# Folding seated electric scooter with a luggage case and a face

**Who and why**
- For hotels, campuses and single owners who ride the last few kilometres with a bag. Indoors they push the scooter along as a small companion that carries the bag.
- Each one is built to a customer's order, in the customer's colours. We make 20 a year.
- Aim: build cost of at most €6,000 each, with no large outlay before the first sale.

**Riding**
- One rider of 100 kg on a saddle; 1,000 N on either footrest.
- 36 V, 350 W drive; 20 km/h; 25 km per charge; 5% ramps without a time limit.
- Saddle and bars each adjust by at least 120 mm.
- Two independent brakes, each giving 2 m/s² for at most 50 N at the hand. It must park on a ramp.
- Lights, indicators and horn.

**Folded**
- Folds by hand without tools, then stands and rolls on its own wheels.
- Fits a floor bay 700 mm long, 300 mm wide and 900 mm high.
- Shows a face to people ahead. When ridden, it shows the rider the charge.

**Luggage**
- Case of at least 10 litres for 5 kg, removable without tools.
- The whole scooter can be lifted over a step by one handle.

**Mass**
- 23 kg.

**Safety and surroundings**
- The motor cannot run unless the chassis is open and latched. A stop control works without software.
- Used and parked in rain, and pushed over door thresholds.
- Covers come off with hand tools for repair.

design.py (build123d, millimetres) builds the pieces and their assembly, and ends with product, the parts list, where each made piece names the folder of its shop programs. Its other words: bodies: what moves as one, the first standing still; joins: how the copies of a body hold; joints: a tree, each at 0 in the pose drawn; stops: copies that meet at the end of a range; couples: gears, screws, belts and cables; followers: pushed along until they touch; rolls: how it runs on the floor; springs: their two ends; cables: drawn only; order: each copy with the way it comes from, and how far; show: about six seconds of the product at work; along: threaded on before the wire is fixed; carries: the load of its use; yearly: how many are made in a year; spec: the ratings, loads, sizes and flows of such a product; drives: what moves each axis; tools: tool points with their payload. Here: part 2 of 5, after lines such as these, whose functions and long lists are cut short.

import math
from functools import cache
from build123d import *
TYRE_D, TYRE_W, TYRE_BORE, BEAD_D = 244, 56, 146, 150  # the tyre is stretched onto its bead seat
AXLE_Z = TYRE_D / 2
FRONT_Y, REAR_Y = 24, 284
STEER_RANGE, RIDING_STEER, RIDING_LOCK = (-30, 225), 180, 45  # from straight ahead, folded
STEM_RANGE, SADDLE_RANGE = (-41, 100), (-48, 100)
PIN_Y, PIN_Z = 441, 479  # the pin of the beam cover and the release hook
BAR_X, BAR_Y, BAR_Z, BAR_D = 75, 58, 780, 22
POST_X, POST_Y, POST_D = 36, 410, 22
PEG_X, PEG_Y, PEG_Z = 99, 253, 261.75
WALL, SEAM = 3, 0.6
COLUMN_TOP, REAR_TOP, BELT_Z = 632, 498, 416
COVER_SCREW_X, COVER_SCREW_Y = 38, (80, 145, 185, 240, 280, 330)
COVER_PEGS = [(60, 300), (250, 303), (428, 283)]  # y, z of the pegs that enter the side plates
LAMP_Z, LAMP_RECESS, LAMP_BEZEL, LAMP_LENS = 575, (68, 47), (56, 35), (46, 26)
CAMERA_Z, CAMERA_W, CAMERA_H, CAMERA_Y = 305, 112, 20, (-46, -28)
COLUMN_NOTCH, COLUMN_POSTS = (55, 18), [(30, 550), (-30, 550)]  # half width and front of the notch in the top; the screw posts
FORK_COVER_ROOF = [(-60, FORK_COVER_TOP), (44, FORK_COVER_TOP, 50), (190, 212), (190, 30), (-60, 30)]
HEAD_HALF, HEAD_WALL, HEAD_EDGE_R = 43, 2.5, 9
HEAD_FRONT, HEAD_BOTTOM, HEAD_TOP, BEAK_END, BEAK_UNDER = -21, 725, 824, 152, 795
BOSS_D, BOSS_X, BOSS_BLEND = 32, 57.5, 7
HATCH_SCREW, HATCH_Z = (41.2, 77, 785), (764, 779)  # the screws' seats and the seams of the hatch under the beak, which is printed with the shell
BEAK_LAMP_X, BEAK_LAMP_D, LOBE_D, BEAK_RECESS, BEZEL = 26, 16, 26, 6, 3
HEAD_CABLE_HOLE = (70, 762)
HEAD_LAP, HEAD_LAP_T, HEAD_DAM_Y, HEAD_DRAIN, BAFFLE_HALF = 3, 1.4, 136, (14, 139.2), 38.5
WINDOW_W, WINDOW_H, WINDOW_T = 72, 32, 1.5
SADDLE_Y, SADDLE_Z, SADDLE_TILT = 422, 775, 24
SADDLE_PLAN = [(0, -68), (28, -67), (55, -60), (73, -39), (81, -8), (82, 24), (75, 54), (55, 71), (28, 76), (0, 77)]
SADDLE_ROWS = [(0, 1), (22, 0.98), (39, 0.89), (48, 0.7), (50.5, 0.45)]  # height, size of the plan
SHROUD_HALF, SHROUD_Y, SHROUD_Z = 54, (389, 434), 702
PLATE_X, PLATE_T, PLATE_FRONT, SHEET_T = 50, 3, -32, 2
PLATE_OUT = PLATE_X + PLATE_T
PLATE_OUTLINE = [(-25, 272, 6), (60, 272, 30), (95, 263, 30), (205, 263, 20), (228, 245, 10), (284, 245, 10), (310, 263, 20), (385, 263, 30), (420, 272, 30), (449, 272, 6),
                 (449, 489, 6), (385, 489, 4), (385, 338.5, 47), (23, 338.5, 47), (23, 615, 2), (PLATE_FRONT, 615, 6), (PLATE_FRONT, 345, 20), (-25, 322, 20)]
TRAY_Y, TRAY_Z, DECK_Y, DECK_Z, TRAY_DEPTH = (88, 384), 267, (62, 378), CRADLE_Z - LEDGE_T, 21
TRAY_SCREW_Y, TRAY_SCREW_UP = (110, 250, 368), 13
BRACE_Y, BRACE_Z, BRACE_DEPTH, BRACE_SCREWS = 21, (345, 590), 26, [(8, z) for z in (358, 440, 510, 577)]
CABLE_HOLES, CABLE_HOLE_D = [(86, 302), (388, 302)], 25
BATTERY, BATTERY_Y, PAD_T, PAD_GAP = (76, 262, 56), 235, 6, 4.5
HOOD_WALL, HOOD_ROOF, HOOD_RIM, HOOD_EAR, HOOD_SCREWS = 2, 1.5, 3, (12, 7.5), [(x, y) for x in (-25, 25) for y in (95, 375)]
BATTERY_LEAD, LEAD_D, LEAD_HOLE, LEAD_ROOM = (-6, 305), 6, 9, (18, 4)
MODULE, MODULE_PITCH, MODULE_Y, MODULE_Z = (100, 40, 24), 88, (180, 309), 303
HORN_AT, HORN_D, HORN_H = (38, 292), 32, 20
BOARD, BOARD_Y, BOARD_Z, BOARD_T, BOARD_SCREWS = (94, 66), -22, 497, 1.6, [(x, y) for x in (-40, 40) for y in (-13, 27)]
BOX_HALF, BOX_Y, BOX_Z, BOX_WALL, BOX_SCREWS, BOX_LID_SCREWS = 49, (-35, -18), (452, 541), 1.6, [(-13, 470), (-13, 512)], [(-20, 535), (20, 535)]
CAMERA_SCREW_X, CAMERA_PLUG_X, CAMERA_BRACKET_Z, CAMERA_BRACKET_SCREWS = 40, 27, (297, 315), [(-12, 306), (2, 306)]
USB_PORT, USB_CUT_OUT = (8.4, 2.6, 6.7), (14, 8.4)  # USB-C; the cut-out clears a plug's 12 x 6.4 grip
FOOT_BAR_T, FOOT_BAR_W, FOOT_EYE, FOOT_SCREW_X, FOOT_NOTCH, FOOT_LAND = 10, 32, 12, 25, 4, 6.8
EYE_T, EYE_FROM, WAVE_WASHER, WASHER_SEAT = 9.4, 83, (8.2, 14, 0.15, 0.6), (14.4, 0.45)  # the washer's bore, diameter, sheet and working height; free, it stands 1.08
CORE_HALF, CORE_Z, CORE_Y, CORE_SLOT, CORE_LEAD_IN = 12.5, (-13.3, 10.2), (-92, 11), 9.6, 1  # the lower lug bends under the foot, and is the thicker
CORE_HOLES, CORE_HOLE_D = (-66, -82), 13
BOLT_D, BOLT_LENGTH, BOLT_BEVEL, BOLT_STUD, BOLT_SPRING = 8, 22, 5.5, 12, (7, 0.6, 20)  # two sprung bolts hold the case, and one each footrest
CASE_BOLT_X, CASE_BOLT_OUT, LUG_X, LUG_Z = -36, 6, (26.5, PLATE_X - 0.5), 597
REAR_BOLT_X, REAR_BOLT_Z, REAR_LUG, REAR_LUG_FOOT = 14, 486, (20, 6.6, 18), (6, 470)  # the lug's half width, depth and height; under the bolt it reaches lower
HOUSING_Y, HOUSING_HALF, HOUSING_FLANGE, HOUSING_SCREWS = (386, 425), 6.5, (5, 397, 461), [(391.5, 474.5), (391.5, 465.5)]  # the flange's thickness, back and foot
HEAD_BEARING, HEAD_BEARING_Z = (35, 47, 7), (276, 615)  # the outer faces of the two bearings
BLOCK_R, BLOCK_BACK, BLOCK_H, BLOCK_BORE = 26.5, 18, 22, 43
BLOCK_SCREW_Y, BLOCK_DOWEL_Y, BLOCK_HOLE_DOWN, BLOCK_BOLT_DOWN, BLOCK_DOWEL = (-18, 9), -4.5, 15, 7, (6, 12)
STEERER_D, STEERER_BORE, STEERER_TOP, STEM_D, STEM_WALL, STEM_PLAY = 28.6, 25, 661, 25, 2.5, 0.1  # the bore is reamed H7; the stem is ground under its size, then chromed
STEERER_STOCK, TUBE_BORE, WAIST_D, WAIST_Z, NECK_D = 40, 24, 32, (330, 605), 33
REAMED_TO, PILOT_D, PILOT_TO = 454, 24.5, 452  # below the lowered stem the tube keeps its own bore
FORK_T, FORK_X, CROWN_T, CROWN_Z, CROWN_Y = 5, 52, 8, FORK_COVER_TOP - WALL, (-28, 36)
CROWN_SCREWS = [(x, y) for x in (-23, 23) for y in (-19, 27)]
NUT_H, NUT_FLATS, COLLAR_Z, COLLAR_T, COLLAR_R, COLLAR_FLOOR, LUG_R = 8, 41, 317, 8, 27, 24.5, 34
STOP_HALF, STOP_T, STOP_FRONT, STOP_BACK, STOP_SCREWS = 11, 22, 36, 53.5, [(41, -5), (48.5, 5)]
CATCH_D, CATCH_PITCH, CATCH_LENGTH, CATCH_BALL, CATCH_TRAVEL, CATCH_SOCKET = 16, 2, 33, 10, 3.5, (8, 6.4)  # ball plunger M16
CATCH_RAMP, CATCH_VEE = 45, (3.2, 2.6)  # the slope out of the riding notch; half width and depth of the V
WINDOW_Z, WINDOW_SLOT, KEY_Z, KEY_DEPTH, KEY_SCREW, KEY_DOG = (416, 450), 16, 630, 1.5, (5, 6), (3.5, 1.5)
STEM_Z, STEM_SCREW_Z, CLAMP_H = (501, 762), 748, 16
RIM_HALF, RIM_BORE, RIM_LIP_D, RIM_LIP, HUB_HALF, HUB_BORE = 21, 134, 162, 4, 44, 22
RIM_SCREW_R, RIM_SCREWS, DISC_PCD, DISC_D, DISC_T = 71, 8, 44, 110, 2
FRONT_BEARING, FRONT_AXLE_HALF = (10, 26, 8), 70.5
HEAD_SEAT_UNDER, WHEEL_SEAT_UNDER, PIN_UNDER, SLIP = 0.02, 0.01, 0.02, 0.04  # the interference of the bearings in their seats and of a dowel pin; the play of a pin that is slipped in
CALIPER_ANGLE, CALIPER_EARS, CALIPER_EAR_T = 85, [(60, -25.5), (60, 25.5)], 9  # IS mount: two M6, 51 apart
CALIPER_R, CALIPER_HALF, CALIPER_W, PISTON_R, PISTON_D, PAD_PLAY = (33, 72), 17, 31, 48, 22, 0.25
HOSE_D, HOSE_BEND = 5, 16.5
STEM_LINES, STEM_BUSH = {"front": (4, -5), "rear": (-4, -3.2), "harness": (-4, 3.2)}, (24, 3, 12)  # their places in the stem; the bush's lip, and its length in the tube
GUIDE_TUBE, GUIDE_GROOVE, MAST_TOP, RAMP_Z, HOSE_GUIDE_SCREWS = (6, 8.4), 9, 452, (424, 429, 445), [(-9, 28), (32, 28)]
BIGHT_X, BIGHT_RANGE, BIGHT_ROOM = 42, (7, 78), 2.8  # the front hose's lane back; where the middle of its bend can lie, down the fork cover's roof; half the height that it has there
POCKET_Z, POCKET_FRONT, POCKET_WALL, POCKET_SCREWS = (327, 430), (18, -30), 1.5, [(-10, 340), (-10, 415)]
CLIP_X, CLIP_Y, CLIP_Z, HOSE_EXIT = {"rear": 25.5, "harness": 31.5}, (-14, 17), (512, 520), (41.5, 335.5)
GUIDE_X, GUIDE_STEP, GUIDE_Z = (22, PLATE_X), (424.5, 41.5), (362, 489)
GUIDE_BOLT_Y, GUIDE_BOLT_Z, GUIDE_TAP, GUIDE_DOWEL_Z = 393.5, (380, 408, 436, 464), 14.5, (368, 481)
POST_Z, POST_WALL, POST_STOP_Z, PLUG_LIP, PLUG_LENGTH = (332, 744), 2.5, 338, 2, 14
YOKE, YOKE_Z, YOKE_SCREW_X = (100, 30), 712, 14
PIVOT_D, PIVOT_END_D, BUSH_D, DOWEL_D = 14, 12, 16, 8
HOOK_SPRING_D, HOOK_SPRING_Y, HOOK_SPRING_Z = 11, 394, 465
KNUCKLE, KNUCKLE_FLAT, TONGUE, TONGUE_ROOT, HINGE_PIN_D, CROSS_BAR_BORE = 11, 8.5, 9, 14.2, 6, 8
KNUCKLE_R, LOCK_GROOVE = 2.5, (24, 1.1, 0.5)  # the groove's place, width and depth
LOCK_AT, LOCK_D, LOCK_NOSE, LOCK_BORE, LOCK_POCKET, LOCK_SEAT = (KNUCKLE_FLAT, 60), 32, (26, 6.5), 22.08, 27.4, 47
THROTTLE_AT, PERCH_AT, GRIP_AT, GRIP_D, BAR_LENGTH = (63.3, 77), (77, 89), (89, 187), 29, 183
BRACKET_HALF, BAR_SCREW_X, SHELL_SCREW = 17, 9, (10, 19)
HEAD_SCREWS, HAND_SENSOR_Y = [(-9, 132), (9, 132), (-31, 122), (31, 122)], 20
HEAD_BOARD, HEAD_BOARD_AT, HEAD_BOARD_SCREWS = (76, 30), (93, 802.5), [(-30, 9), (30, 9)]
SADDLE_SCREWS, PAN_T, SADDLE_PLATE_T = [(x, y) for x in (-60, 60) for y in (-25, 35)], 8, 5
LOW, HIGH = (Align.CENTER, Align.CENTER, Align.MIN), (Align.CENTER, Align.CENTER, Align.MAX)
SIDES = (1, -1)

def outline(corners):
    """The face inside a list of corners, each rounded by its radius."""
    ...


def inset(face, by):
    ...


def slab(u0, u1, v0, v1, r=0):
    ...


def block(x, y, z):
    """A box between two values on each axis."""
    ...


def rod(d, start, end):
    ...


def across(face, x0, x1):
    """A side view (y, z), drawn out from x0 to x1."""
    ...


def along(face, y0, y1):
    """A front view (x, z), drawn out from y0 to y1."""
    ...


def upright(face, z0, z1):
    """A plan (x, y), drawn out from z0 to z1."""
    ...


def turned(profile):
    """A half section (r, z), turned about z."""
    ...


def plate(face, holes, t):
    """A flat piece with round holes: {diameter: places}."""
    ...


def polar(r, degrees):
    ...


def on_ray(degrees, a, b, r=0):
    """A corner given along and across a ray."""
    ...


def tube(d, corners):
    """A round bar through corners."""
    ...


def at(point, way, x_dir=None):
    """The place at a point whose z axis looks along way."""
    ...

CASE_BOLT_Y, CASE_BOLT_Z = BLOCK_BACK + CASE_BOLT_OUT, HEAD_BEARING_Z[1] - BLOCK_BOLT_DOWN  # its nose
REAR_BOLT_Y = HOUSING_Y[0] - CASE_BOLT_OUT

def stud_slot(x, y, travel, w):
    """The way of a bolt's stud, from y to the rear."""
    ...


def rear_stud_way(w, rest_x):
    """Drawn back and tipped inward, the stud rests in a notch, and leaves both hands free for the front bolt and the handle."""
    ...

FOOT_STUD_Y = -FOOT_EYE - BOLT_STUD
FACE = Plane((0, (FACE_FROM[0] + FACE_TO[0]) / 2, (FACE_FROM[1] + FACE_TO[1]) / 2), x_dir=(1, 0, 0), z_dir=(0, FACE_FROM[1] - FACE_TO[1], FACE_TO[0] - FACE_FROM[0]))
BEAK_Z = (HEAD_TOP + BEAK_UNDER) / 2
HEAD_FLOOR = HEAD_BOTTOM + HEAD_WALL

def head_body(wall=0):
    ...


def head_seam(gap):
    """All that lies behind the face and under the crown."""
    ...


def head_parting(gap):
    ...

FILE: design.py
@cache
def head_skin():
    with BuildPart() as skin:
        add(head_body())
        for side in SIDES:
            with Locations(at((0, BAR_Y, BAR_Z), (side, 0, 0))):
                add(turned([(0, 30), (BOSS_D / 2 + BOSS_BLEND - 1, 30), (BOSS_D / 2 + BOSS_BLEND - 1, HEAD_HALF - 0.6), (BOSS_D / 2, HEAD_HALF + 1, BOSS_BLEND), (BOSS_D / 2, BOSS_X, 1), (0, BOSS_X)]))
            with Locations(at((side * BEAK_LAMP_X, BEAK_END, BEAK_Z), (0, 1, 0), (1, 0, 0))):
                add(turned([(0, -16), (LOBE_D / 2, -16), (LOBE_D / 2, 1, 2), (0, 1)]))
        add(head_body(HEAD_WALL), mode=Mode.SUBTRACT)
        add(rod(BAR_D + 0.4, (-70, BAR_Y, BAR_Z), (70, BAR_Y, BAR_Z)), mode=Mode.SUBTRACT)
        add(rod(STEM_D + 0.6, (0, 0, HEAD_BOTTOM - 1), (0, 0, HEAD_BOTTOM + 12)), mode=Mode.SUBTRACT)
        for side in SIDES:
            add(rod(BEAK_LAMP_D + 0.2, (side * BEAK_LAMP_X, BEAK_END - 14, BEAK_Z), (side * BEAK_LAMP_X, BEAK_END + 2, BEAK_Z)), mode=Mode.SUBTRACT)
    return skin.part


def head_lap(side):
    """The shell's tongue behind the cover's flank."""
    wall = HEAD_HALF - HEAD_WALL
    with BuildPart() as lap:
        add(across(head_seam(-HEAD_LAP), side * (wall - 0.2 - HEAD_LAP_T), side * (wall - 0.2)))
        add(across(head_seam(0.15), side * (wall - 0.5), side * (wall + 0.5)))
        add(across(head_seam(HEAD_LAP), -80, 80), mode=Mode.SUBTRACT)
        add(block((-80, 80), (-50, HEAD_DAM_Y - 3), (HEAD_BOTTOM + HEAD_EDGE_R, 830)), mode=Mode.INTERSECT)
    return lap.part


def beak_wall(y, z0, z1, clear):
    """A wall across the beak, between the lamps and the board."""
    with BuildPart() as wall:
        add(head_body(HEAD_WALL + clear))
        add(block((-50, 50), (y, y + 1.5), (z0, z1)), mode=Mode.INTERSECT)
    return wall.part


HEAD_DAM_TOP = BEAK_UNDER + HEAD_WALL + HEAD_LAP


def make_head_shell():
    """Riding, the beak meets the rain: what passes its seam drips off the cover's baffle, and drains in front of a dam."""
    seat, screw_y, screw_z = HATCH_SCREW
    with BuildPart() as seam:
        add([block((-50, 50), (screw_y + 2, 90), (z - 0.4, z + 0.4)) for z in HATCH_Z])
        add(head_body(0.6), mode=Mode.SUBTRACT)
    with BuildPart() as shell:
        add(head_skin())
        add(head_parting(0.15), mode=Mode.INTERSECT)
        add(seam.part, mode=Mode.SUBTRACT)
        add([head_lap(side) for side in SIDES] + [beak_wall(HEAD_DAM_Y, BEAK_UNDER, HEAD_DAM_TOP, -0.5)])
        for side in SIDES:
            add(rod(3, (side * HEAD_DRAIN[0], HEAD_DRAIN[1], BEAK_UNDER - 1), (side * HEAD_DRAIN[0], HEAD_DRAIN[1], HEAD_DAM_TOP)), mode=Mode.SUBTRACT)
            add(along(slab(side * 25.5 - 7.5, side * 25.5 + 7.5, 735, 760, 5), 26, 50), mode=Mode.SUBTRACT)  # cable ways
            add(rod(4.5, (side * 30, *HEAD_CABLE_HOLE), (side * 50, *HEAD_CABLE_HOLE)), mode=Mode.SUBTRACT)
            add(rod(8, (side * (seat - 8), screw_y, screw_z), (side * seat, screw_y, screw_z)))
            add([rod(d, (side * x, screw_y, screw_z), (side * 50, screw_y, screw_z)) for d, x in ((6.2, seat), (2.3, seat - 8))], mode=Mode.SUBTRACT)
            add(rod(3.4, (side * SHELL_SCREW[0], SHELL_SCREW[1], HEAD_BOTTOM), (side * SHELL_SCREW[0], SHELL_SCREW[1], HEAD_FLOOR + 1)), mode=Mode.SUBTRACT)
        for x, y in HEAD_SCREWS:
            add(rod(3.4, (x, y, BEAK_UNDER), (x, y, BEAK_UNDER + 4)), mode=Mode.SUBTRACT)
        y, z = HEAD_BOARD_AT
        for x, dy in HEAD_BOARD_SCREWS:
            add(rod(7, (x, y + dy, BEAK_UNDER + 1), (x, y + dy, z)))
            add(rod(2.3, (x, y + dy, z - 6), (x, y + dy, z)), mode=Mode.SUBTRACT)
    return shell.part


def window_outline(by=0):
    w, h = WINDOW_W / 2 - by, WINDOW_H / 2 - by
    return outline([(3 - w, -h, 4), (w - 3, -h, 4), (w + 1, 0, 36), (w - 3, h, 4), (3 - w, h, 4), (-w - 1, 0, 36)])


def make_head_cover():
    with BuildPart() as cover:
        add(head_skin())
        add(head_parting(-0.15), mode=Mode.SUBTRACT)
        with BuildPart() as baffle:
            add(beak_wall(HEAD_DAM_Y + 1.8, HEAD_DAM_TOP + 0.3, HEAD_TOP, -0.5))
            add(block((-BAFFLE_HALF, BAFFLE_HALF), (0, 200), (700, 900)), mode=Mode.INTERSECT)
            add([along(slab(side * BEAK_LAMP_X - 1.6, side * BEAK_LAMP_X + 1.6, BEAK_UNDER, BEAK_Z + 1.6, 1.5), 130, 145) for side in SIDES], mode=Mode.SUBTRACT)  # the lamps' leads
        add(FACE * upright(slab(-38.5, 38.5, -19, 19, 6), -4.5, -1.7))
        add(FACE * upright(inset(window_outline(), -BEZEL), -3.5, 0.8))
        add(FACE * upright(window_outline(-0.2), -2.5, 2), mode=Mode.SUBTRACT)
        add(FACE * upright(slab(-31, 31, -12, 12, 2), -6, 0), mode=Mode.SUBTRACT)
        loft([Pos(0, HAND_SENSOR_Y, HEAD_TOP + z) * outline([(-w - 5, -7, 3), (w + 5, -7, 3), (w, d, 4), (-w, d, 4)]) for z, w, d in ((-1.5, 10, 11), (2, 6, 6))])
        add(upright(slab(-5, 5, HAND_SENSOR_Y - 3.5, HAND_SENSOR_Y + 2.5, 2.9), HEAD_TOP - 5, HEAD_TOP + 3), mode=Mode.SUBTRACT)
        for x, y in HEAD_SCREWS:
            add(rod(7.5, (x, y, BEAK_UNDER + HEAD_WALL), (x, y, HEAD_TOP - 1)))
            add(rod(2.3, (x, y, BEAK_UNDER), (x, y, BEAK_UNDER + 13)), mode=Mode.SUBTRACT)
    return cover.part


def make_window():
    with BuildPart() as window:
        with BuildSketch():
            add(window_outline())
        extrude(amount=WINDOW_T)
    return window.part


def make_lamp_lens():
    with BuildPart() as lens:
        with BuildSketch():
            RectangleRounded(LAMP_LENS[0] - 0.4, LAMP_LENS[1] - 0.4, 4.8)
        extrude(amount=3)
    return lens.part


def make_grip():
    (start, end), r, bore = GRIP_AT, GRIP_D / 2, BAR_D / 2 + 0.1
    seams = [[(r, z - 0.5), (r - 0.6, z - 0.5), (r - 0.6, z + 0.5), (r, z + 0.5)] for z in (start + 7, end - 10)]
    return turned([(bore, start), (r, start), *seams[0], *seams[1], (r, end, 5), (0, end), (0, BAR_LENGTH), (bore, BAR_LENGTH)])


def make_boss_ring():
    bore = LOCK_NOSE[0] / 2 + 0.2  # takes the lock sleeve's nose
    return turned([(bore, 0), (15, 0), (15, 4, 1), (bore, 4)])


# ======== Saddle, about the centre of its seam
SADDLE = Location((0, SADDLE_Y, SADDLE_Z), (SADDLE_TILT, 0, 0))
FABRIC_T, WELT = 1, 2  # the hem stands out under the seam
YOKE_TOP = SADDLE_Z + (POST_Y - SADDLE_Y) * math.tan(math.radians(SADDLE_TILT)) - (PAN_T + SADDLE_PLATE_T) / math.cos(math.radians(SADDLE_TILT))  # over the posts
YOKE_SCREWS = [(side * YOKE_SCREW_X, (SADDLE.inverse() * Pos(0, POST_Y, YOKE_TOP)).position.Y) for side in SIDES]


def saddle_plan(size=1, wall=0):
    size -= wall / 78
    half = Edge.make_spline([Vector(x * size, (y - 5) * size + 5) for x, y in SADDLE_PLAN], tangents=[(1, 0, 0), (-1, 0, 0)])
    return Face(Wire([half, half.mirror(Plane.YZ)]))


def cushion(wall):
    with BuildPart() as pad:
        loft([Pos(0, 0, z - wall * (z / SADDLE_ROWS[-1][0]) ** 4) * saddle_plan(size, wall) for z, size in SADDLE_ROWS])
    return pad.part


def make_saddle_foam():
    return cushion(FABRIC_T)


def hem(wall):
    with BuildPart() as band:
        loft([Pos(0, 0, z) * saddle_plan(wall=wall - out) for z, out in ((-PAN_T, WELT), (-WELT, WELT), (0, 0))], ruled=True)
    return band.part


def make_saddle_fabric():
    """Its hem is glued round the pan."""
    with BuildPart() as fabric:
        add([cushion(0), hem(0)])
        add([cushion(FABRIC_T), hem(FABRIC_T)], mode=Mode.SUBTRACT)
    return fabric.part


def make_saddle_pan():
    with BuildPart() as pan:
        add(hem(FABRIC_T))
        with Locations(*SADDLE_SCREWS):
            Hole(3.5)
        add([rod(12, (x, y, -PAN_T), (x, y, 4 - PAN_T)) for x, y in YOKE_SCREWS], mode=Mode.SUBTRACT)
    return pan.part


def saddle_plate_outline(by=0):
    return slab(-69 - by, 69 + by, -38 - by, 44 + by, 9 + by)


def make_saddle_shroud():
    under = -PAN_T - SADDLE_PLATE_T
    plan = slab(-SHROUD_HALF, SHROUD_HALF, *SHROUD_Y, 9)
    with BuildPart() as shroud:
        add(upright(plan, SHROUD_Z, 800))
        fillet(shroud.faces().sort_by(Axis.Z)[0].edges(), 2.5)
        add(SADDLE * upright(saddle_plate_outline(4), under - WALL, -PAN_T))
        add(SADDLE * across(outline([(-65, under), (-53, -41), (-38, under - 1), (-38, -PAN_T), (-65, -PAN_T)]), -14, 14))  # the web under the nose
        add(SADDLE * block((-100, 100), (-100, 100), (-PAN_T - 0.2, 80)), mode=Mode.SUBTRACT)
        add(SADDLE * across(outline([(-73, under, 8), (-64, under), (-64, -PAN_T - 0.2), (-70.4, -PAN_T - 0.2), (-70.4, 18), (-73, 18)]), -14, 14))  # the pull tab at the nose
        add(SADDLE * upright(saddle_plate_outline(1.8), under, 0), mode=Mode.SUBTRACT)
        add(upright(inset(plan, 2.5), SHROUD_Z + WALL, 800), mode=Mode.SUBTRACT)
        for side in SIDES:
            add(rod(POST_D + 0.6, (side * POST_X, POST_Y, SHROUD_Z - 1), (side * POST_X, POST_Y, SHROUD_Z + 5)), mode=Mode.SUBTRACT)
        for x, y in SADDLE_SCREWS:
            add(SADDLE * rod(11.5, (x, y, under - 5), (x, y, 0)), mode=Mode.SUBTRACT)
    return shroud.part


# ======== Frame: laser-cut and bent sheet
CLINCH_HOLE = {4: 5.4, 5: 6.4}
TRAY_HOLES = [(y, TRAY_Z + TRAY_SCREW_UP) for y in TRAY_SCREW_Y]
DECK_HOLES = [(y, DECK_Z - TRAY_SCREW_UP) for y in TRAY_SCREW_Y]
MODULE_HOLES = [(y + side * MODULE_PITCH / 2, MODULE_Z) for y in MODULE_Y for side in SIDES]
BLOCK_HOLE_Z = (HEAD_BEARING_Z[0] + BLOCK_HOLE_DOWN, HEAD_BEARING_Z[1] - BLOCK_HOLE_DOWN)
BLOCK_HOLES, BLOCK_DOWELS = [(y, z) for z in BLOCK_HOLE_Z for y in BLOCK_SCREW_Y], [(BLOCK_DOWEL_Y, z) for z in BLOCK_HOLE_Z]
GUIDE_DOWELS = [(GUIDE_BOLT_Y, z) for z in GUIDE_DOWEL_Z]
DOWEL_HOLES, DOWEL_HOLE_D = BLOCK_DOWELS + GUIDE_DOWELS, BLOCK_DOWEL[0] + 0.03
STOP_Z = COLLAR_Z + COLLAR_T / 2
STOP_HOLES = [(y, STOP_Z + up) for y, up in STOP_SCREWS]
POST_REST = (POST_Y, POST_Z[0] - PLUG_LIP + SADDLE_RANGE[0] - 2.5)  # the M5 screw on which the lowered post stands
PLATE_NUTS = CAMERA_BRACKET_SCREWS + [POST_REST]


def channel(half, web, tips, t, r):
    """The section of a bent U: its outer half width, the height of the web's outer face and that of the flanges' tips."""
    inner = web + math.copysign(t, tips - web)
    return outline([(-half, tips), (-half, web, r + t), (half, web, r + t), (half, tips), (half - t, tips), (half - t, inner, r), (t - half, inner, r), (t - half, tips)])


def cross_holes(d, places):
    return [rod(d, (-100, y, z), (100, y, z)) for y, z in places]


def make_side_plate():
    """Flat: x is the scooter's y, y its z."""
    holes = {
        6.6: BLOCK_HOLES + [(GUIDE_BOLT_Y, z) for z in GUIDE_BOLT_Z], DOWEL_HOLE_D: DOWEL_HOLES, 5.5: TRAY_HOLES + DECK_HOLES + BRACE_SCREWS + STOP_HOLES + [HORN_AT], 3.9: BOX_SCREWS + POCKET_SCREWS,
        6: COVER_PEGS, 8.5: [(PIN_Y, PIN_Z)], CLINCH_HOLE[4]: MODULE_HOLES, CLINCH_HOLE[5]: PLATE_NUTS, CABLE_HOLE_D: CABLE_HOLES,
        9: [(13, STOP_Z), (POST_Y, POST_STOP_Z)],  # pass the stop collar's and the posts' screws
    }
    bar_slot = slab(PEG_Y - FOOT_BAR_W / 2 - 0.3, PEG_Y + FOOT_BAR_W / 2 + 0.3, TRAY_Z - FOOT_BAR_T, TRAY_Z + 0.3)
    return plate(outline(PLATE_OUTLINE) - bar_slot, holes, PLATE_T)


def make_tray():
    with BuildPart() as tray:
        add(along(channel(PLATE_X, TRAY_Z, TRAY_Z + TRAY_DEPTH, SHEET_T, SHEET_T), *TRAY_Y))
        add(cross_holes(CLINCH_HOLE[5], TRAY_HOLES), mode=Mode.SUBTRACT)
        with Locations(*[(side * FOOT_SCREW_X, PEG_Y, TRAY_Z) for side in SIDES]):
            Cylinder(2.25, 10, mode=Mode.SUBTRACT)
        with Locations(*[(x, y, TRAY_Z) for x, y in HOOD_SCREWS]):
            Cylinder(CLINCH_HOLE[4] / 2, 10, mode=Mode.SUBTRACT)
    return tray.part


def make_deck():
    with BuildPart() as deck:
        add(along(channel(PLATE_X, DECK_Z, DECK_Z - TRAY_DEPTH, SHEET_T, SHEET_T), *DECK_Y))
        add(cross_holes(CLINCH_HOLE[5], DECK_HOLES), mode=Mode.SUBTRACT)
        with Locations(*[(side * COVER_SCREW_X, y, DECK_Z) for side in SIDES for y in COVER_SCREW_Y]):
            Cylinder(CLINCH_HOLE[4] / 2, 10, mode=Mode.SUBTRACT)
    return deck.part


def make_column_brace():
    """It closes the side plates to a channel between the two head bearings."""
    back = BRACE_Y + SHEET_T
    with BuildPart() as brace:
        add(upright(channel(PLATE_X, back, back - BRACE_DEPTH, SHEET_T, SHEET_T), *BRACE_Z))
        add(cross_holes(CLINCH_HOLE[5], BRACE_SCREWS), mode=Mode.SUBTRACT)
        add([rod(4.5, (x, BRACE_Y - 1, z), (x, back + 1, z)) for x, z in COLUMN_POSTS], mode=Mode.SUBTRACT)
    return brace.part


def make_camera_bracket():
    face, w, h = CAMERA_Y[1] - 1, USB_CUT_OUT[0] / 2, USB_CUT_OUT[1] / 2
    with BuildPart() as bracket:
        add(upright(channel(PLATE_OUT + SHEET_T, face, 9, SHEET_T, SHEET_T), *CAMERA_BRACKET_Z))
        add(cross_holes(5.5, CAMERA_BRACKET_SCREWS), mode=Mode.SUBTRACT)
        add([rod(3.4, (side * CAMERA_SCREW_X, face - 1, CAMERA_Z), (side * CAMERA_SCREW_X, face + 3, CAMERA_Z)) for side in SIDES], mode=Mode.SUBTRACT)
        add(along(Pos(CAMERA_PLUG_X, CAMERA_Z) * slab(-w, w, -h, h, 1), face - 1, face + 3), mode=Mode.SUBTRACT)
    return bracket.part


def hood_plan(by=0):
    """The room for the pack, about its middle, with a bay for its lead."""
    w, end, bay = BATTERY[0] / 2 + 0.3 + by, BATTERY[1] / 2 + 0.5 + by, LEAD_ROOM[0] / 2 + by
    left, right, back = BATTERY_LEAD[0] + bay, BATTERY_LEAD[0] - bay, end + LEAD_ROOM[1]
    return outline([(-w, -end, by), (w, -end, by), (w, end, by), (left, end), (left, back, by), (right, back, by), (right, end), (-w, end, by)])


def make_battery_pad():
    """Closed-cell foam. It beds the pack and is the hood's gasket; both squeeze it by a quarter."""
    return plate(hood_plan(HOOD_RIM + 0.5), {10: [(side * FOOT_SCREW_X, PEG_Y - BATTERY_Y) for side in SIDES]}, PAD_T)


BATTERY_Z = TRAY_Z + SHEET_T + PAD_GAP


LEAD_WALL_Y = BATTERY_Y + BATTERY[1] / 2 + 0.5 + LEAD_ROOM[1]


def make_battery_hood():
    """A closed bell over the pack. Its ears stand on the tray, and so set the squeeze of the pad."""
    floor, top, (x, z), (ear_w, ear_t), middle = TRAY_Z + SHEET_T, BATTERY_Z + BATTERY[2], BATTERY_LEAD, HOOD_EAR, Pos(0, BATTERY_Y)
    with BuildPart() as hood:
        add([upright(slab(ear_x - ear_w / 2, ear_x + ear_w / 2, HOOD_SCREWS[0][1] - ear_w / 2, HOOD_SCREWS[1][1] + ear_w / 2, 4), floor, floor + ear_t) for ear_x, _ in HOOD_SCREWS[::2]])
        add(middle * upright(hood_plan(HOOD_RIM + 0.8), floor, BATTERY_Z), mode=Mode.SUBTRACT)
        add([middle * upright(hood_plan(HOOD_WALL), BATTERY_Z, top + HOOD_ROOF), middle * upright(hood_plan(HOOD_RIM), BATTERY_Z, floor + ear_t)])
        add(middle * upright(hood_plan(), floor, top), mode=Mode.SUBTRACT)
        add(rod(LEAD_HOLE, (x, BATTERY_Y, z), (x, TRAY_Y[1], z)), mode=Mode.SUBTRACT)
        with Locations(*[(x, y, floor) for x, y in HOOD_SCREWS]):
            Cylinder(2.25, 2 * ear_t, mode=Mode.SUBTRACT)
    return hood.part


def make_board_carrier():
    """The back of the interface board's box, between the side plates. An arm behind it clips the harness and the rear hose, on their way up and on their way down."""
    (front, back), (low, high), side_x, (inner, outer) = BOX_Y, (BOX_Z[0], BOX_Z[1] - BOX_WALL - 0.2), PLATE_X - 0.1, CLIP_X.values()
    with BuildPart() as carrier:
        add(block((-side_x, side_x), (back - 2, back), (low, high)))
        for side in SIDES:
            add(block((side * 36, side * side_x), (back, back + 10), (low, high)))
            add([rod(2.8, (side * 38, y, z), (side * side_x, y, z)) for y, z in BOX_SCREWS], mode=Mode.SUBTRACT)
        add(block((inner - 4.5, outer + 4.5), (back, BRACE_Y - 0.3), CLIP_Z))
        for y in CLIP_Y:
            add([block((0, outer), (y - HOSE_D / 2 + 0.3, y + HOSE_D / 2 - 0.3), CLIP_Z)] + [rod(HOSE_D, (x, y, CLIP_Z[0]), (x, y, CLIP_Z[1])) for x in CLIP_X.values()], mode=Mode.SUBTRACT)
        for x, y, z in [(x, BOARD_Y, BOARD_Z + up) for x, up in BOARD_SCREWS] + [(x, front + BOX_WALL, z) for x, z in BOX_LID_SCREWS]:
            add(rod(7, (x, y, z), (x, back, z)))
            add(rod(2.3, (x, y, z), (x, y + 8.6, z)), mode=Mode.SUBTRACT)
    return carrier.part


def make_board_hood():
    """Shut above and at the sides; the leads come in from below, so that water drips off them. It goes on after they are plugged in."""
    (front, back), (low, high) = BOX_Y, BOX_Z
    with BuildPart() as hood:
        add(block((-BOX_HALF, BOX_HALF), (front, back - 2.2), (low, high)))
        add(block((-BOX_HALF, BOX_HALF), (front, back), (high - BOX_WALL, high)))
        add(block((BOX_WALL - BOX_HALF, BOX_HALF - BOX_WALL), (front + BOX_WALL, back), (low, high - BOX_WALL)), mode=Mode.SUBTRACT)
        add([rod(3.2, (x, front, z), (x, back, z)) for x, z in BOX_LID_SCREWS], mode=Mode.SUBTRACT)
    return hood.part

def make_loop_pocket():
    """The harness and the rear hose hang in it. Its floor keeps them off the steering's stop, and its wall off the other leads."""
    (low, high), (half, front), side_x, back, flank_y, (exit_x, exit_z) = POCKET_Z, POCKET_FRONT, PLATE_X - 0.1, BRACE_Y - 0.2, BRACE_Y + SHEET_T - BRACE_DEPTH - 0.5, HOSE_EXIT
    plan = outline([(-side_x, back), (-side_x, flank_y - 1), (-half, front, 14), (half, front, 14), (side_x, flank_y - 1), (side_x, back)])
    with BuildPart() as pocket:
        add(upright(plan, low, high))
        add(upright(inset(plan, POCKET_WALL), low + POCKET_WALL, high), mode=Mode.SUBTRACT)
        add(block((-60, 60), (flank_y, 30), (BRACE_Z[0] - 0.5, high)), mode=Mode.SUBTRACT)  # higher up, the brace is its back
        add(rod(HEAD_BEARING[0] + 2, (0, 0, low), (0, 0, high)), mode=Mode.SUBTRACT)
        add(along(slab(exit_x - 3, exit_x + 3, exit_z - 3, high, 3), back - 3, back), mode=Mode.SUBTRACT)
        for side in SIDES:
            for y, z in POCKET_SCREWS:
                add(rod(8, (side * 41, y, z), (side * side_x, y, z)))
                add(rod(2.8, (side * 42.5, y, z), (side * side_x, y, z)), mode=Mode.SUBTRACT)
    return pocket.part


def footrest_bar_outline():
    end, eye, w = PEG_X + FOOT_EYE, FOOT_EYE, FOOT_BAR_W / 2
    half = [(70, -w), (85, -eye), (end, -eye, eye), (end, FOOT_LAND, 1), (PEG_X + FOOT_LAND, eye, 1), (85, eye), (70, w)]  # the land stops the open footrest, and its bolt drops into the notch
    with BuildSketch() as bar:
        add(outline(half + [(-x, *rest) for x, *rest in half[::-1]]))
        with Locations((end, 0), (-end, 0)):
            Rectangle(2 * FOOT_NOTCH, BOLT_D + 0.3, mode=Mode.SUBTRACT)
    return bar.face()


def make_footrest_bar():
    """Its eyes are milled to size, whatever the plate's thickness, and each has a seat for its wave washer."""
    seat_d, seat_deep = WASHER_SEAT
    with BuildPart() as bar:
        add(plate(footrest_bar_outline(), {DOWEL_D + 0.1: [(side * PEG_X, 0) for side in SIDES], 4: [(side * FOOT_SCREW_X, 0) for side in SIDES]}, FOOT_BAR_T))
        for side in SIDES:
            add([block((side * EYE_FROM, side * 120), (-20, 20), (EYE_T, FOOT_BAR_T)), rod(seat_d, (side * PEG_X, 0, EYE_T - seat_deep), (side * PEG_X, 0, FOOT_BAR_T))], mode=Mode.SUBTRACT)
    return bar.part


def footrest_core_outline():
    tip, end = CORE_Y
    return outline([(-CORE_HALF, tip, 3), (CORE_HALF, tip, 3), (CORE_HALF, end, end), (-CORE_HALF, end, end)])


BOLT_BORE, BOLT_ROOM, STUD_SLOT = BOLT_D + 0.1, BOLT_LENGTH + BOLT_SPRING[2], 4.4


LEAD_IN_END = CORE_SLOT / 2 + CORE_LEAD_IN + 0.5 - FOOT_EYE


def make_footrest_core():
    """The slot's mouths are bevelled, and ride over the free wave washer."""
    mouth = CORE_SLOT / 2 + CORE_LEAD_IN
    with BuildPart() as core:
        add(upright(footrest_core_outline(), *CORE_Z))
        add(block((-20, 20), (-FOOT_EYE - 0.05, 20), (-CORE_SLOT / 2, CORE_SLOT / 2)), mode=Mode.SUBTRACT)
        for side in SIDES:
            add(along(outline([(side * CORE_HALF, -mouth), (side * CORE_HALF, mouth), (side * (CORE_HALF - mouth), 0)]), LEAD_IN_END, 20), mode=Mode.SUBTRACT)
            add(at((side * CORE_HALF, LEAD_IN_END, 0), (-side, 0, 0)) * turned([(0, 0), (mouth, 0), (0, mouth)]), mode=Mode.SUBTRACT)
        add(rod(BOLT_BORE, (0, -FOOT_EYE - BOLT_ROOM, 0), (0, -FOOT_EYE, 0)), mode=Mode.SUBTRACT)
        add(upright(stud_slot(0, FOOT_STUD_Y, FOOT_NOTCH, STUD_SLOT), CORE_Z[0], 0), mode=Mode.SUBTRACT)
        Hole((DOWEL_D - PIN_UNDER) / 2)
        with Locations(*[(0, y, 0) for y in CORE_HOLES]):
            Hole(CORE_HOLE_D / 2)
    return core.part


@cache
def make_bolt():
    """Its nose lies on z = 0. The stud and the bevel are on the +x side."""
    r = BOLT_D / 2
    with BuildPart() as bolt:
        add(turned([(0, -BOLT_LENGTH), (r - 0.4, -BOLT_LENGTH), (r, 0.4 - BOLT_LENGTH), (r, -0.4), (r - 0.4, 0), (0, 0)]))
        add(along(outline([(r - BOLT_BEVEL - 1, 1), (r + 1, -BOLT_BEVEL - 1), (r + 1, 1)]), -10, 10), mode=Mode.SUBTRACT)
        add(rod(4, (-10, 0, -BOLT_STUD), (10, 0, -BOLT_STUD)), mode=Mode.SUBTRACT)
    return bolt.part


def housing_outline():
    (front, back), (_, flange_back, foot), low, high = HOUSING_Y, HOUSING_FLANGE, REAR_BOLT_Z - HOUSING_HALF, REAR_BOLT_Z + HOUSING_HALF
    return outline([(front, foot, 2), (flange_back, foot, 2), (flange_back, low, 4.2), (back, low, 1), (back, high, 1), (front, high, 1)])


HOUSING_X = (REAR_BOLT_X - HOUSING_HALF, GUIDE_X[0])


def make_bolt_housing():
    """On the left post guide. It carries the case's rear bolt, so that the scooter can be lifted by the case's handle."""
    (inner, outer), x, z = HOUSING_X, REAR_BOLT_X, REAR_BOLT_Z
    with BuildPart() as housing:
        add(across(housing_outline(), inner, outer))
        add(block((0, outer - HOUSING_FLANGE[0]), (380, 430), (450, z - HOUSING_HALF)), mode=Mode.SUBTRACT)
        add([rod(BOLT_BORE, (x, HOUSING_Y[0], z), (x, REAR_BOLT_Y + BOLT_ROOM, z))] + cross_holes(4.5, HOUSING_SCREWS), mode=Mode.SUBTRACT)
        add([upright(slot, z, z + 10) for slot in rear_stud_way(STUD_SLOT, inner)], mode=Mode.SUBTRACT)
    return housing.part


# ======== Steering
def bearing_block_outline():
    with BuildSketch() as plan:
        add(slab(-PLATE_X, PLATE_X, -BLOCK_R - 0.5, BLOCK_BACK, 1))
        Circle(BLOCK_R)
        fillet([v for v in plan.vertices() if abs(v.Y - BLOCK_BACK) < 0.01 and abs(v.X) < BLOCK_R], 6.5)
    return plan.face()


BLOCK_SEAT, BLOCK_TAP, BLOCK_DOWEL_DEEP = HEAD_BEARING[1] - HEAD_SEAT_UNDER, 17, BLOCK_DOWEL[1] - PLATE_T


def make_bearing_block():
    """The bearing enters from z = 0. The upper block carries the case's bolt; the lower is the same piece turned over."""
    hole_z, bolt_z = -BLOCK_HOLE_DOWN, -BLOCK_BOLT_DOWN
    with BuildPart() as piece:
        add(upright(bearing_block_outline(), -BLOCK_H, 0))
        add(turned([(0, -BLOCK_H), (BLOCK_BORE / 2, -BLOCK_H), (BLOCK_BORE / 2, -HEAD_BEARING[2]), (BLOCK_SEAT / 2, -HEAD_BEARING[2]), (BLOCK_SEAT / 2, -0.5), (BLOCK_SEAT / 2 + 0.5, 0), (0, 0)]), mode=Mode.SUBTRACT)
        for side in SIDES:
            add([rod(6, (side * (PLATE_X - BLOCK_TAP), y, hole_z), (side * PLATE_X, y, hole_z)) for y in BLOCK_SCREW_Y], mode=Mode.SUBTRACT)
            add(rod(BLOCK_DOWEL[0] - PIN_UNDER, (side * (PLATE_X - BLOCK_DOWEL_DEEP), BLOCK_DOWEL_Y, hole_z), (side * PLATE_X, BLOCK_DOWEL_Y, hole_z)), mode=Mode.SUBTRACT)
        add(rod(BOLT_BORE, (CASE_BOLT_X, CASE_BOLT_Y - BOLT_ROOM, bolt_z), (CASE_BOLT_X, BLOCK_BACK, bolt_z)), mode=Mode.SUBTRACT)
        add(upright(stud_slot(CASE_BOLT_X, CASE_BOLT_Y - BOLT_STUD - CASE_BOLT_OUT, CASE_BOLT_OUT, STUD_SLOT), bolt_z, 0), mode=Mode.SUBTRACT)
    return piece.part


STEERER_FOOT, NUT_Z, JOURNAL = CROWN_Z - CROWN_T, HEAD_BEARING_Z[1], HEAD_BEARING[0] / 2
THREAD_TOP, CLAMP_Z = NUT_Z + NUT_H + 1, STEERER_TOP - CLAMP_H
STEERER_TOP_END = [(STEERER_D / 2 - 0.5, STEERER_TOP), (STEERER_D / 2, STEERER_TOP - 0.5), (STEERER_D / 2, CLAMP_Z - 0.5), (NECK_D / 2, CLAMP_Z - 3), (NECK_D / 2, THREAD_TOP + 1), (JOURNAL, THREAD_TOP)]
STEERER_WAIST = [(JOURNAL, WAIST_Z[1]), (WAIST_D / 2, WAIST_Z[1] - 6), (WAIST_D / 2, WAIST_Z[0] + 6), (JOURNAL, WAIST_Z[0])]
STEERER_PROFILE = [(STEERER_BORE / 2, STEERER_TOP - 0.5), (STEERER_BORE / 2 + 0.5, STEERER_TOP), *STEERER_TOP_END, *STEERER_WAIST, (JOURNAL, HEAD_BEARING_Z[0]), (STEERER_STOCK / 2, HEAD_BEARING_Z[0]),
                   (STEERER_STOCK / 2, CROWN_Z), (JOURNAL, CROWN_Z), (JOURNAL, STEERER_FOOT + 0.5), (JOURNAL - 0.5, STEERER_FOOT), (TUBE_BORE / 2 + 2, STEERER_FOOT), (TUBE_BORE / 2, STEERER_FOOT + 3),
                   (TUBE_BORE / 2, PILOT_TO - 0.1), (PILOT_D / 2, PILOT_TO), (PILOT_D / 2, REAMED_TO), (STEERER_BORE / 2, REAMED_TO)]
SLIT_W, SLIT_L, FRONT_LINE_X = 2.5, 24, STEM_LINES["front"][0]
LUG_ANGLE = 90 - (STEER_RANGE[0] + STEER_RANGE[1] - 360) / 2


def slit(top, length):
    """A clamping slit down the +x wall of a tube."""
    return across(slab(-SLIT_W / 2, SLIT_W / 2, top - length, top + 5, SLIT_W / 2), 0, 30)


def window_way(by=0):
    w = WINDOW_SLOT / 2 - by
    return across(slab(-w, w, WINDOW_Z[0] + by, WINDOW_Z[1] - by, w), -30, 0)


def make_steerer():
    """The window lies on the flank, where braking and the rider's pull bend the tube least."""
    with BuildPart() as steerer:
        add(turned(STEERER_PROFILE))
        add([slit(STEERER_TOP, SLIT_L), window_way()], mode=Mode.SUBTRACT)
        add(rod(GUIDE_GROOVE, (FRONT_LINE_X, 0, STEERER_FOOT), (FRONT_LINE_X, 30, STEERER_FOOT)), mode=Mode.SUBTRACT)  # passes the hose guide
        add([rod(KEY_SCREW[0], (0, 0, KEY_Z), (0, 30, KEY_Z)), rod(5.1, (0, 0, STOP_Z), (*polar(30, LUG_ANGLE), STOP_Z))], mode=Mode.SUBTRACT)
    return steerer.part


def make_window_liner():
    """Keeps the hose and the harness off the edges of the steerer's window. It passes through the head bearing with the steerer."""
    inside, outside, (low, high) = WAIST_D + 0.1, HEAD_BEARING[0] - 0.3, WINDOW_Z
    with BuildPart() as flange:
        add(window_way(-2))
        add(ring(inside, outside, low - 3, high + 3), mode=Mode.INTERSECT)
    with BuildPart() as liner:
        add(window_way(0.1))
        add(ring(TUBE_BORE, outside, low, high), mode=Mode.INTERSECT)
        add(flange.part)
        add(window_way(1.5), mode=Mode.SUBTRACT)
    return liner.part


def on_caliper(a, b, wheel_y=FRONT_Y, angle=CALIPER_ANGLE):
    """A point (y, z) given along and across a caliper's radius."""
    y, z, _ = on_ray(angle, a, b)
    return wheel_y + y, AXLE_Z + z


def fork_crown_outline():
    half = FORK_X + FORK_T + 4
    return slab(-half, half, *CROWN_Y, 3)


def make_fork_crown():
    with BuildPart() as crown:
        add(plate(fork_crown_outline(), {HEAD_BEARING[0] + 0.2: [(0, 0)], 4: CROWN_SCREWS + HOSE_GUIDE_SCREWS}, CROWN_T))
        add(block((FRONT_LINE_X - GUIDE_GROOVE / 2, FRONT_LINE_X + GUIDE_GROOVE / 2), (0, 50), (0, GUIDE_GROOVE / 2)), mode=Mode.SUBTRACT)  # takes half the hose guide's tube
    return crown.part


def make_fork_leg():
    """Flat: x is the scooter's y, y its z. The caliper stands through the lower window."""
    (front, rear), top, y, z, (near, far), half = CROWN_Y, CROWN_Z - CROWN_T, FRONT_Y, AXLE_Z, CALIPER_R, CALIPER_HALF + 1.5
    leg = [(front, top), (front, top - 20, 40), (y - 18, z - 14, 6), (y - 5.1, z - 14), (y - 5.1, z + 5.1, 5.1), (y + 5.1, z + 5.1, 5.1), (y + 5.1, z - 14), (y + 20, z - 14, 6),
           (*on_caliper(64, -38), 30), (rear, top - 18, 30), (rear, top)]
    window = [(*on_caliper(a, b), 8) for a, b in ((near - 1.5, -half), (far + 1.5, -half), (far + 1.5, half), (near - 1.5, half))]
    return plate(outline(leg) - outline(window) - outline([(-14, 240, 5), (-4, 208, 5), (32, 208, 5), (18, 240, 5)]), {6.6: [on_caliper(*ear) for ear in CALIPER_EARS]}, FORK_T)


ROOF_RUN = (Vector(*FORK_COVER_ROOF[2]) - Vector(*FORK_COVER_ROOF[1][:2])).normalized()
ROOF = Plane((0, *FORK_COVER_ROOF[1][:2]), x_dir=(1, 0, 0), z_dir=(0, -ROOF_RUN.Y, ROOF_RUN.X)).offset(-WALL - 0.3 - GUIDE_TUBE[1] / 2)
BIGHT = Plane(Axis((0, 0, STEERER_FOOT), (0, 1, 0)).intersect(ROOF), x_dir=(1, 0, 0), z_dir=ROOF.z_dir)  # the plane in which the front hose bends back, under the fork cover's roof
SPOUT = Axis((BIGHT_X, FRONT_Y, AXLE_Z), (0, *polar(1, CALIPER_ANGLE))).intersect(BIGHT)
HOSE_FEED = [(*STEM_LINES["front"], MAST_TOP), (*STEM_LINES["front"], STEERER_FOOT), tuple(BIGHT.from_local_coords((FRONT_LINE_X, 0)))]


def make_hose_guide():
    """It leads the front hose down the steerer, over the tyre, and through a flat tray to a spout above the caliper. As the stem slides, the hose's bend rolls along the tray by half as much.
    A ramp on its mast turns the other two lines out through the window."""
    (bore, d), (near, far), (foot, low, high), r, half = GUIDE_TUBE, BIGHT_RANGE, RAMP_Z, TUBE_BORE / 2 - 0.4, (BIGHT_X - FRONT_LINE_X + GUIDE_TUBE[1]) / 2
    left, right = FRONT_LINE_X - d / 2, BIGHT_X + d / 2
    feed = HOSE_FEED + [tuple(BIGHT.from_local_coords((FRONT_LINE_X, near)))]
    spout = [tuple(BIGHT.from_local_coords((BIGHT_X, near))), tuple(SPOUT), (BIGHT_X, *on_caliper(CALIPER_R[1] + 38, 0))]
    tray = outline([(left - 0.2, near - 3), (right + 0.2, near - 3), (right + 0.2, far + half, half), (left - 0.2, far + half, half)])
    with BuildPart() as ramp:
        add(rod(2 * r, (0, 0, foot), (0, 0, high)))
        add(along(outline([(-r - 1, low - 1), (0, high), (-r - 1, high)]), -20, 20), mode=Mode.SUBTRACT)
    with BuildPart() as guide:
        add([tube(d, feed), tube(d, spout), ramp.part, BIGHT * upright(tray, -d / 2 - 0.2, d / 2 + 0.1)])
        add(upright(outline([(-14, 22, 3), (37, 22, 3), (37, BIGHT.origin.Y + 6), (left, BIGHT.origin.Y + 6), (left, CROWN_Y[1]), (-14, CROWN_Y[1], 3)]), STEERER_FOOT - 2, STEERER_FOOT))
        add(BIGHT * upright(inset(tray, d / 2 + 0.2 - BIGHT_ROOM), -BIGHT_ROOM, 10), mode=Mode.SUBTRACT)
        add([tube(bore, feed), tube(HOSE_D + 0.2, spout)], mode=Mode.SUBTRACT)
        add(BIGHT * rod(4, (left + half, far + half - 4.5, -10), (left + half, far + half - 4.5, 0)), mode=Mode.SUBTRACT)  # drain
        add([rod(4.5, (x, y, STEERER_FOOT - 3), (x, y, STEERER_FOOT)) for x, y in HOSE_GUIDE_SCREWS], mode=Mode.SUBTRACT)
    return guide.part


STOP_NOSE = COLLAR_R + 0.5
CATCH_OUT, CATCH_DROP = STOP_NOSE - COLLAR_R, COLLAR_R - COLLAR_FLOOR  # how far the ball stands out on the collar's rim, and how far it drops from there


def make_stop_collar():
    """The plunger's ball bears on its rim from +y. It clicks into the V when folded, and runs in the long notch when riding. At the riding lock it meets a ramp, which 3 N m at the bars overcome,
    so that there is nothing to reach for. The lug meets the stop block at both ends of the whole turn."""
    (folded_end, riding_end), ball, far, (vee, deep) = [90 - angle for angle in STEER_RANGE], CATCH_BALL / 2, 60, CATCH_VEE
    riding_start, foot, run = 90 - RIDING_STEER + RIDING_LOCK, ball * math.tan(math.radians(CATCH_RAMP / 2)), 10 / math.tan(math.radians(CATCH_RAMP))
    with BuildSketch() as lug:
        Circle(LUG_R)
        add(outline([on_ray(folded_end, 16, STOP_HALF), on_ray(folded_end, far, STOP_HALF), on_ray(riding_end, far, -STOP_HALF), on_ray(riding_end, 16, -STOP_HALF)]), mode=Mode.INTERSECT)
    with BuildSketch() as notch:
        add(outline([(0, 0), on_ray(riding_start, COLLAR_FLOOR - 1, foot - run / 10), on_ray(riding_start, COLLAR_FLOOR + 10, foot + run), on_ray(90 - RIDING_STEER, far, 0),
                     on_ray(riding_end, far, -ball), on_ray(riding_end, COLLAR_FLOOR - 2, -ball)]))
        Circle(COLLAR_FLOOR, mode=Mode.SUBTRACT)
    with BuildPart() as collar:
        with BuildSketch():
            Circle(COLLAR_R)
            add(lug.sketch)
            add([notch.sketch, outline([(-2 * vee, COLLAR_R + deep), (0, COLLAR_R - deep), (2 * vee, COLLAR_R + deep)])], mode=Mode.SUBTRACT)
            Circle(JOURNAL + 0.1, mode=Mode.SUBTRACT)
        extrude(amount=COLLAR_T)
        add(rod(5, (0, 0, COLLAR_T / 2), (*polar(far, LUG_ANGLE), COLLAR_T / 2)), mode=Mode.SUBTRACT)
    return collar.part


def stop_block_outline():
    half = [(PLATE_X, STOP_BACK, 1), (PLATE_X, STOP_FRONT, 1), (STOP_HALF, STOP_FRONT, 4.2), (STOP_HALF, STOP_NOSE, 0.5)]
    return outline(half + [(-x, y, r) for x, y, r in half[::-1]])


def make_stop_block():
    """A cross member behind the steerer, about the height of the plunger."""
    with BuildPart() as stop:
        add(upright(stop_block_outline(), -STOP_T / 2, STOP_T / 2))
        add(rod(CATCH_D, (0, STOP_NOSE, 0), (0, STOP_BACK, 0)), mode=Mode.SUBTRACT)
        add([rod(5, (side * (PLATE_X - 17), y, z), (side * PLATE_X, y, z)) for side in SIDES for y, z in STOP_SCREWS], mode=Mode.SUBTRACT)
    return stop.part


STEM_GROOVE = (KEY_Z - STEM_RANGE[1] - STEM_Z[0], KEY_Z - STEM_RANGE[0] - STEM_Z[0], KEY_DOG[0] + 0.1)  # its two centres above the tube's foot, and its width
STEM_R = (STEM_D - STEM_PLAY) / 2


def make_stem():
    """The key's groove leaves the wall whole; both ends are flared inside for the hoses."""
    (low, high, w), r, bore, length = STEM_GROOVE, STEM_R, STEM_D / 2 - STEM_WALL, STEM_Z[1] - STEM_Z[0]
    end = [(bore, 2), (bore + 1, 0), (r - 0.45, 0), (r, 0.45)]
    with BuildPart() as stem:
        add(turned(end + [(x, length - z) for x, z in end[::-1]]))
        add(along(slab(-w / 2, w / 2, low - w / 2, high + w / 2, w / 2), r - KEY_DEPTH, STEM_D), mode=Mode.SUBTRACT)
        add(cross_holes(4.1, [(0, STEM_SCREW_Z - STEM_Z[0])]), mode=Mode.SUBTRACT)
    return stem.part


def make_stem_bush():
    """In the stem's foot. The three lines clip into it from the side; it carries them up and down, and keeps them off the tube's end."""
    (lip_d, lip, length), r = STEM_BUSH, STEM_D / 2 - STEM_WALL - 0.1
    with BuildPart() as bush:
        add(turned([(0, -lip), (lip_d / 2 - 1, -lip), (lip_d / 2, 1 - lip), (lip_d / 2, 0), (r, 0), (r, length - 1), (r - 1, length), (0, length)]))
        for x, y in STEM_LINES.values():
            angle, mouth = math.degrees(math.atan2(y, x)), HOSE_D / 2 - 0.3
            add(upright(outline([on_ray(angle, a, b) for a in (math.hypot(x, y), lip_d) for b in ((-mouth, mouth) if a == lip_d else (mouth, -mouth))]), -lip, length), mode=Mode.SUBTRACT)
            add(rod(HOSE_D, (x, y, -lip), (x, y, length)), mode=Mode.SUBTRACT)
    return bush.part


HEAD_BRACKET = [(-17, HEAD_FLOOR, 9), (26, HEAD_FLOOR, 3), (35, 759, 12), (BAR_Y + 16, BAR_Z - 17, 15), (BAR_Y + 16, BAR_Z + 16, 16), (BAR_Y - 12, BAR_Z + 16, 16),
                (20, STEM_Z[1] + 4, 10), (-17, STEM_Z[1] + 4, 3)]


def make_head_bracket():
    with BuildPart() as bracket:
        add(across(outline(HEAD_BRACKET), -BRACKET_HALF, BRACKET_HALF))
        add(cross_holes(BAR_D + 0.1, [(BAR_Y, BAR_Z)]) + cross_holes(4, [(0, STEM_SCREW_Z)]), mode=Mode.SUBTRACT)
        add(rod(STEM_D, (0, 0, HEAD_BOTTOM), (0, 0, STEM_Z[1])), mode=Mode.SUBTRACT)
        add(rod(STEM_D - 4, (0, 0, HEAD_BOTTOM), (0, 0, STEM_Z[1] + 10)), mode=Mode.SUBTRACT)
        for side in SIDES:
            add(rod(5.5, (side * BAR_SCREW_X, BAR_Y, BAR_Z), (side * BAR_SCREW_X, BAR_Y, BAR_Z + 20)), mode=Mode.SUBTRACT)
            add(rod(3, (side * SHELL_SCREW[0], SHELL_SCREW[1], HEAD_BOTTOM), (side * SHELL_SCREW[0], SHELL_SCREW[1], HEAD_FLOOR + 10)), mode=Mode.SUBTRACT)
    return bracket.part


CROSS_BAR_END, FLAT_FROM = BAR_X + KNUCKLE, BAR_X - LOCK_NOSE[0] / 2 - 0.3


def make_cross_bar():
    """Along z; the hinge pins lie along y. A folded bar's sleeve seats on the flat on both sides of the pin, and so keeps the bar folded."""
    r, end = BAR_D / 2, CROSS_BAR_END
    with BuildPart() as bar:
        add(turned([(CROSS_BAR_BORE / 2, -end), (r, -end, KNUCKLE_R), (r, end, KNUCKLE_R), (CROSS_BAR_BORE / 2, end)]))
        for side in SIDES:
            add(block((-20, 20), (-TONGUE / 2, TONGUE / 2), (side * (BAR_X - KNUCKLE - 0.05), side * 100)), mode=Mode.SUBTRACT)
            add(block((KNUCKLE_FLAT, 20), (-20, 20), (side * FLAT_FROM, side * 100)), mode=Mode.SUBTRACT)
            add(rod(HINGE_PIN_D - PIN_UNDER, (0, -20, side * BAR_X), (0, 20, side * BAR_X)), mode=Mode.SUBTRACT)
            add(rod(5, (0, -20, side * BAR_SCREW_X), (0, 20, side * BAR_SCREW_X)), mode=Mode.SUBTRACT)
    return bar.part


BAR_PROFILE = [(0, -KNUCKLE), (BAR_D / 2, -KNUCKLE), (BAR_D / 2, BAR_LENGTH - 1), (BAR_D / 2 - 1, BAR_LENGTH), (8, BAR_LENGTH), (8, 75), (0, 72)]
TONGUE_R = 12


def make_bar():
    """Along z from its hinge pin; +x is outward. The tongue's square corner stops it straight."""
    with BuildPart() as bar:
        add(turned(BAR_PROFILE))
        for side in SIDES:
            add(block((-20, 20), (side * (TONGUE / 2 - 0.05), side * 20), (-20, TONGUE_ROOT)), mode=Mode.SUBTRACT)
        add(along(outline([(-KNUCKLE, -KNUCKLE, TONGUE_R), (20, -KNUCKLE), (20, 200), (-KNUCKLE, 200)]), -20, 20), mode=Mode.INTERSECT)
        add(rod(HINGE_PIN_D + 0.1, (0, -20, 0), (0, 20, 0)), mode=Mode.SUBTRACT)
    return bar.part


def make_lock_sleeve():
    """Shot forward, it bridges the hinge from the whole cross bar to the whole bar."""
    (nose, end), r, bore, (nose_d, long), (z, w, deep) = LOCK_AT, LOCK_D / 2, LOCK_BORE / 2, LOCK_NOSE, LOCK_GROOVE
    groove = [(r, z - w), (r - deep, z - w), (r - deep, z), (r, z)]
    return turned([(bore + 0.3, nose), (nose_d / 2, nose), (nose_d / 2, nose + long), (r, nose + long + 4), *groove, (r, end - 1), (r - 1, end), (LOCK_POCKET / 2, end), (LOCK_POCKET / 2, LOCK_SEAT), (bore, LOCK_SEAT),
                   (bore, nose + 0.3)])


def coil(d, wire, length):
    return turned([(d / 2 - wire, 0), (d / 2, 0), (d / 2, length), (d / 2 - wire, length)])


LOCK_SPRING = (26.4, 1.4, THROTTLE_AT[0] - LOCK_SEAT)
HOOK_SPRING = (HOOK_SPRING_D, 0.9, REAR_TOP - WALL - HOOK_SPRING_Z)


def make_lock_spring():
    return coil(*LOCK_SPRING)


def make_hook_spring():
    return coil(*HOOK_SPRING)


def make_bolt_spring():
    return coil(*BOLT_SPRING)


# ======== Front wheel, along z from its middle
def wheel_hub(boss_r):
    """The outer face of a wheel half, from the lip to the bearing seat."""
    seat, deep, lip = (FRONT_BEARING[1] - WHEEL_SEAT_UNDER) / 2, FRONT_BEARING[2], RIM_HALF + RIM_LIP
    return [(RIM_LIP_D / 2, RIM_HALF), (RIM_LIP_D / 2, lip - 1), (RIM_LIP_D / 2 - 1, lip), (boss_r + 3, lip), (boss_r, lip + 3), (boss_r, HUB_HALF - 0.5), (boss_r - 0.5, HUB_HALF),
            (seat + 0.5, HUB_HALF), (seat, HUB_HALF - 0.5), (seat, HUB_HALF - deep), (HUB_BORE / 2, HUB_HALF - deep), (HUB_BORE / 2, RIM_HALF + 1)]


RIM_PROFILE = wheel_hub(19) + [(RIM_BORE / 2, RIM_HALF + 1), (RIM_BORE / 2, 0.5 - RIM_HALF), (RIM_BORE / 2 + 0.5, -RIM_HALF), (BEAD_D / 2 - 1, -RIM_HALF), (BEAD_D / 2, 1 - RIM_HALF), (BEAD_D / 2, RIM_HALF)]
RIM_COVER_PROFILE = wheel_hub(27) + [(RIM_BORE / 2 - 3, RIM_HALF + 1), (RIM_BORE / 2 - 3, RIM_HALF - 3), (RIM_BORE / 2 - 0.55, RIM_HALF - 3), (RIM_BORE / 2 - 0.05, RIM_HALF - 2.5), (RIM_BORE / 2 - 0.05, RIM_HALF)]
RIM_HOLES = [polar(RIM_SCREW_R, k * 360 / RIM_SCREWS) for k in range(RIM_SCREWS)]
DISC_HOLES = [polar(DISC_PCD / 2, k * 60) for k in range(6)]


def make_front_rim():
    with BuildPart() as piece:
        add(turned(RIM_PROFILE))
        with Locations(*[(x, y, -RIM_HALF) for x, y in RIM_HOLES]):
            Cylinder(2, 12, align=LOW, mode=Mode.SUBTRACT)
    return piece.part


def make_front_rim_cover():
    with BuildPart() as piece:
        add(turned(RIM_COVER_PROFILE))
        for d, places in ((4.5, RIM_HOLES), (5, DISC_HOLES)):
            with Locations(*[(x, y, HUB_HALF) for x, y in places]):
                Hole(d / 2)
    return piece.part


def make_front_axle():
    r, end = FRONT_BEARING[0] / 2, FRONT_AXLE_HALF
    return turned([(0, -end), (r - 1, -end), (r, 1 - end), (r, end - 1), (r - 1, end), (0, end)])


def spacer(bore, d, length):
    return turned([(bore / 2, 0), (d / 2 - 0.3, 0), (d / 2, 0.3), (d / 2, length - 0.3), (d / 2 - 0.3, length), (bore / 2, length)])


def make_hub_spacer():
    return spacer(FRONT_BEARING[0] + 0.2, 14, 2 * (HUB_HALF - FRONT_BEARING[2]))
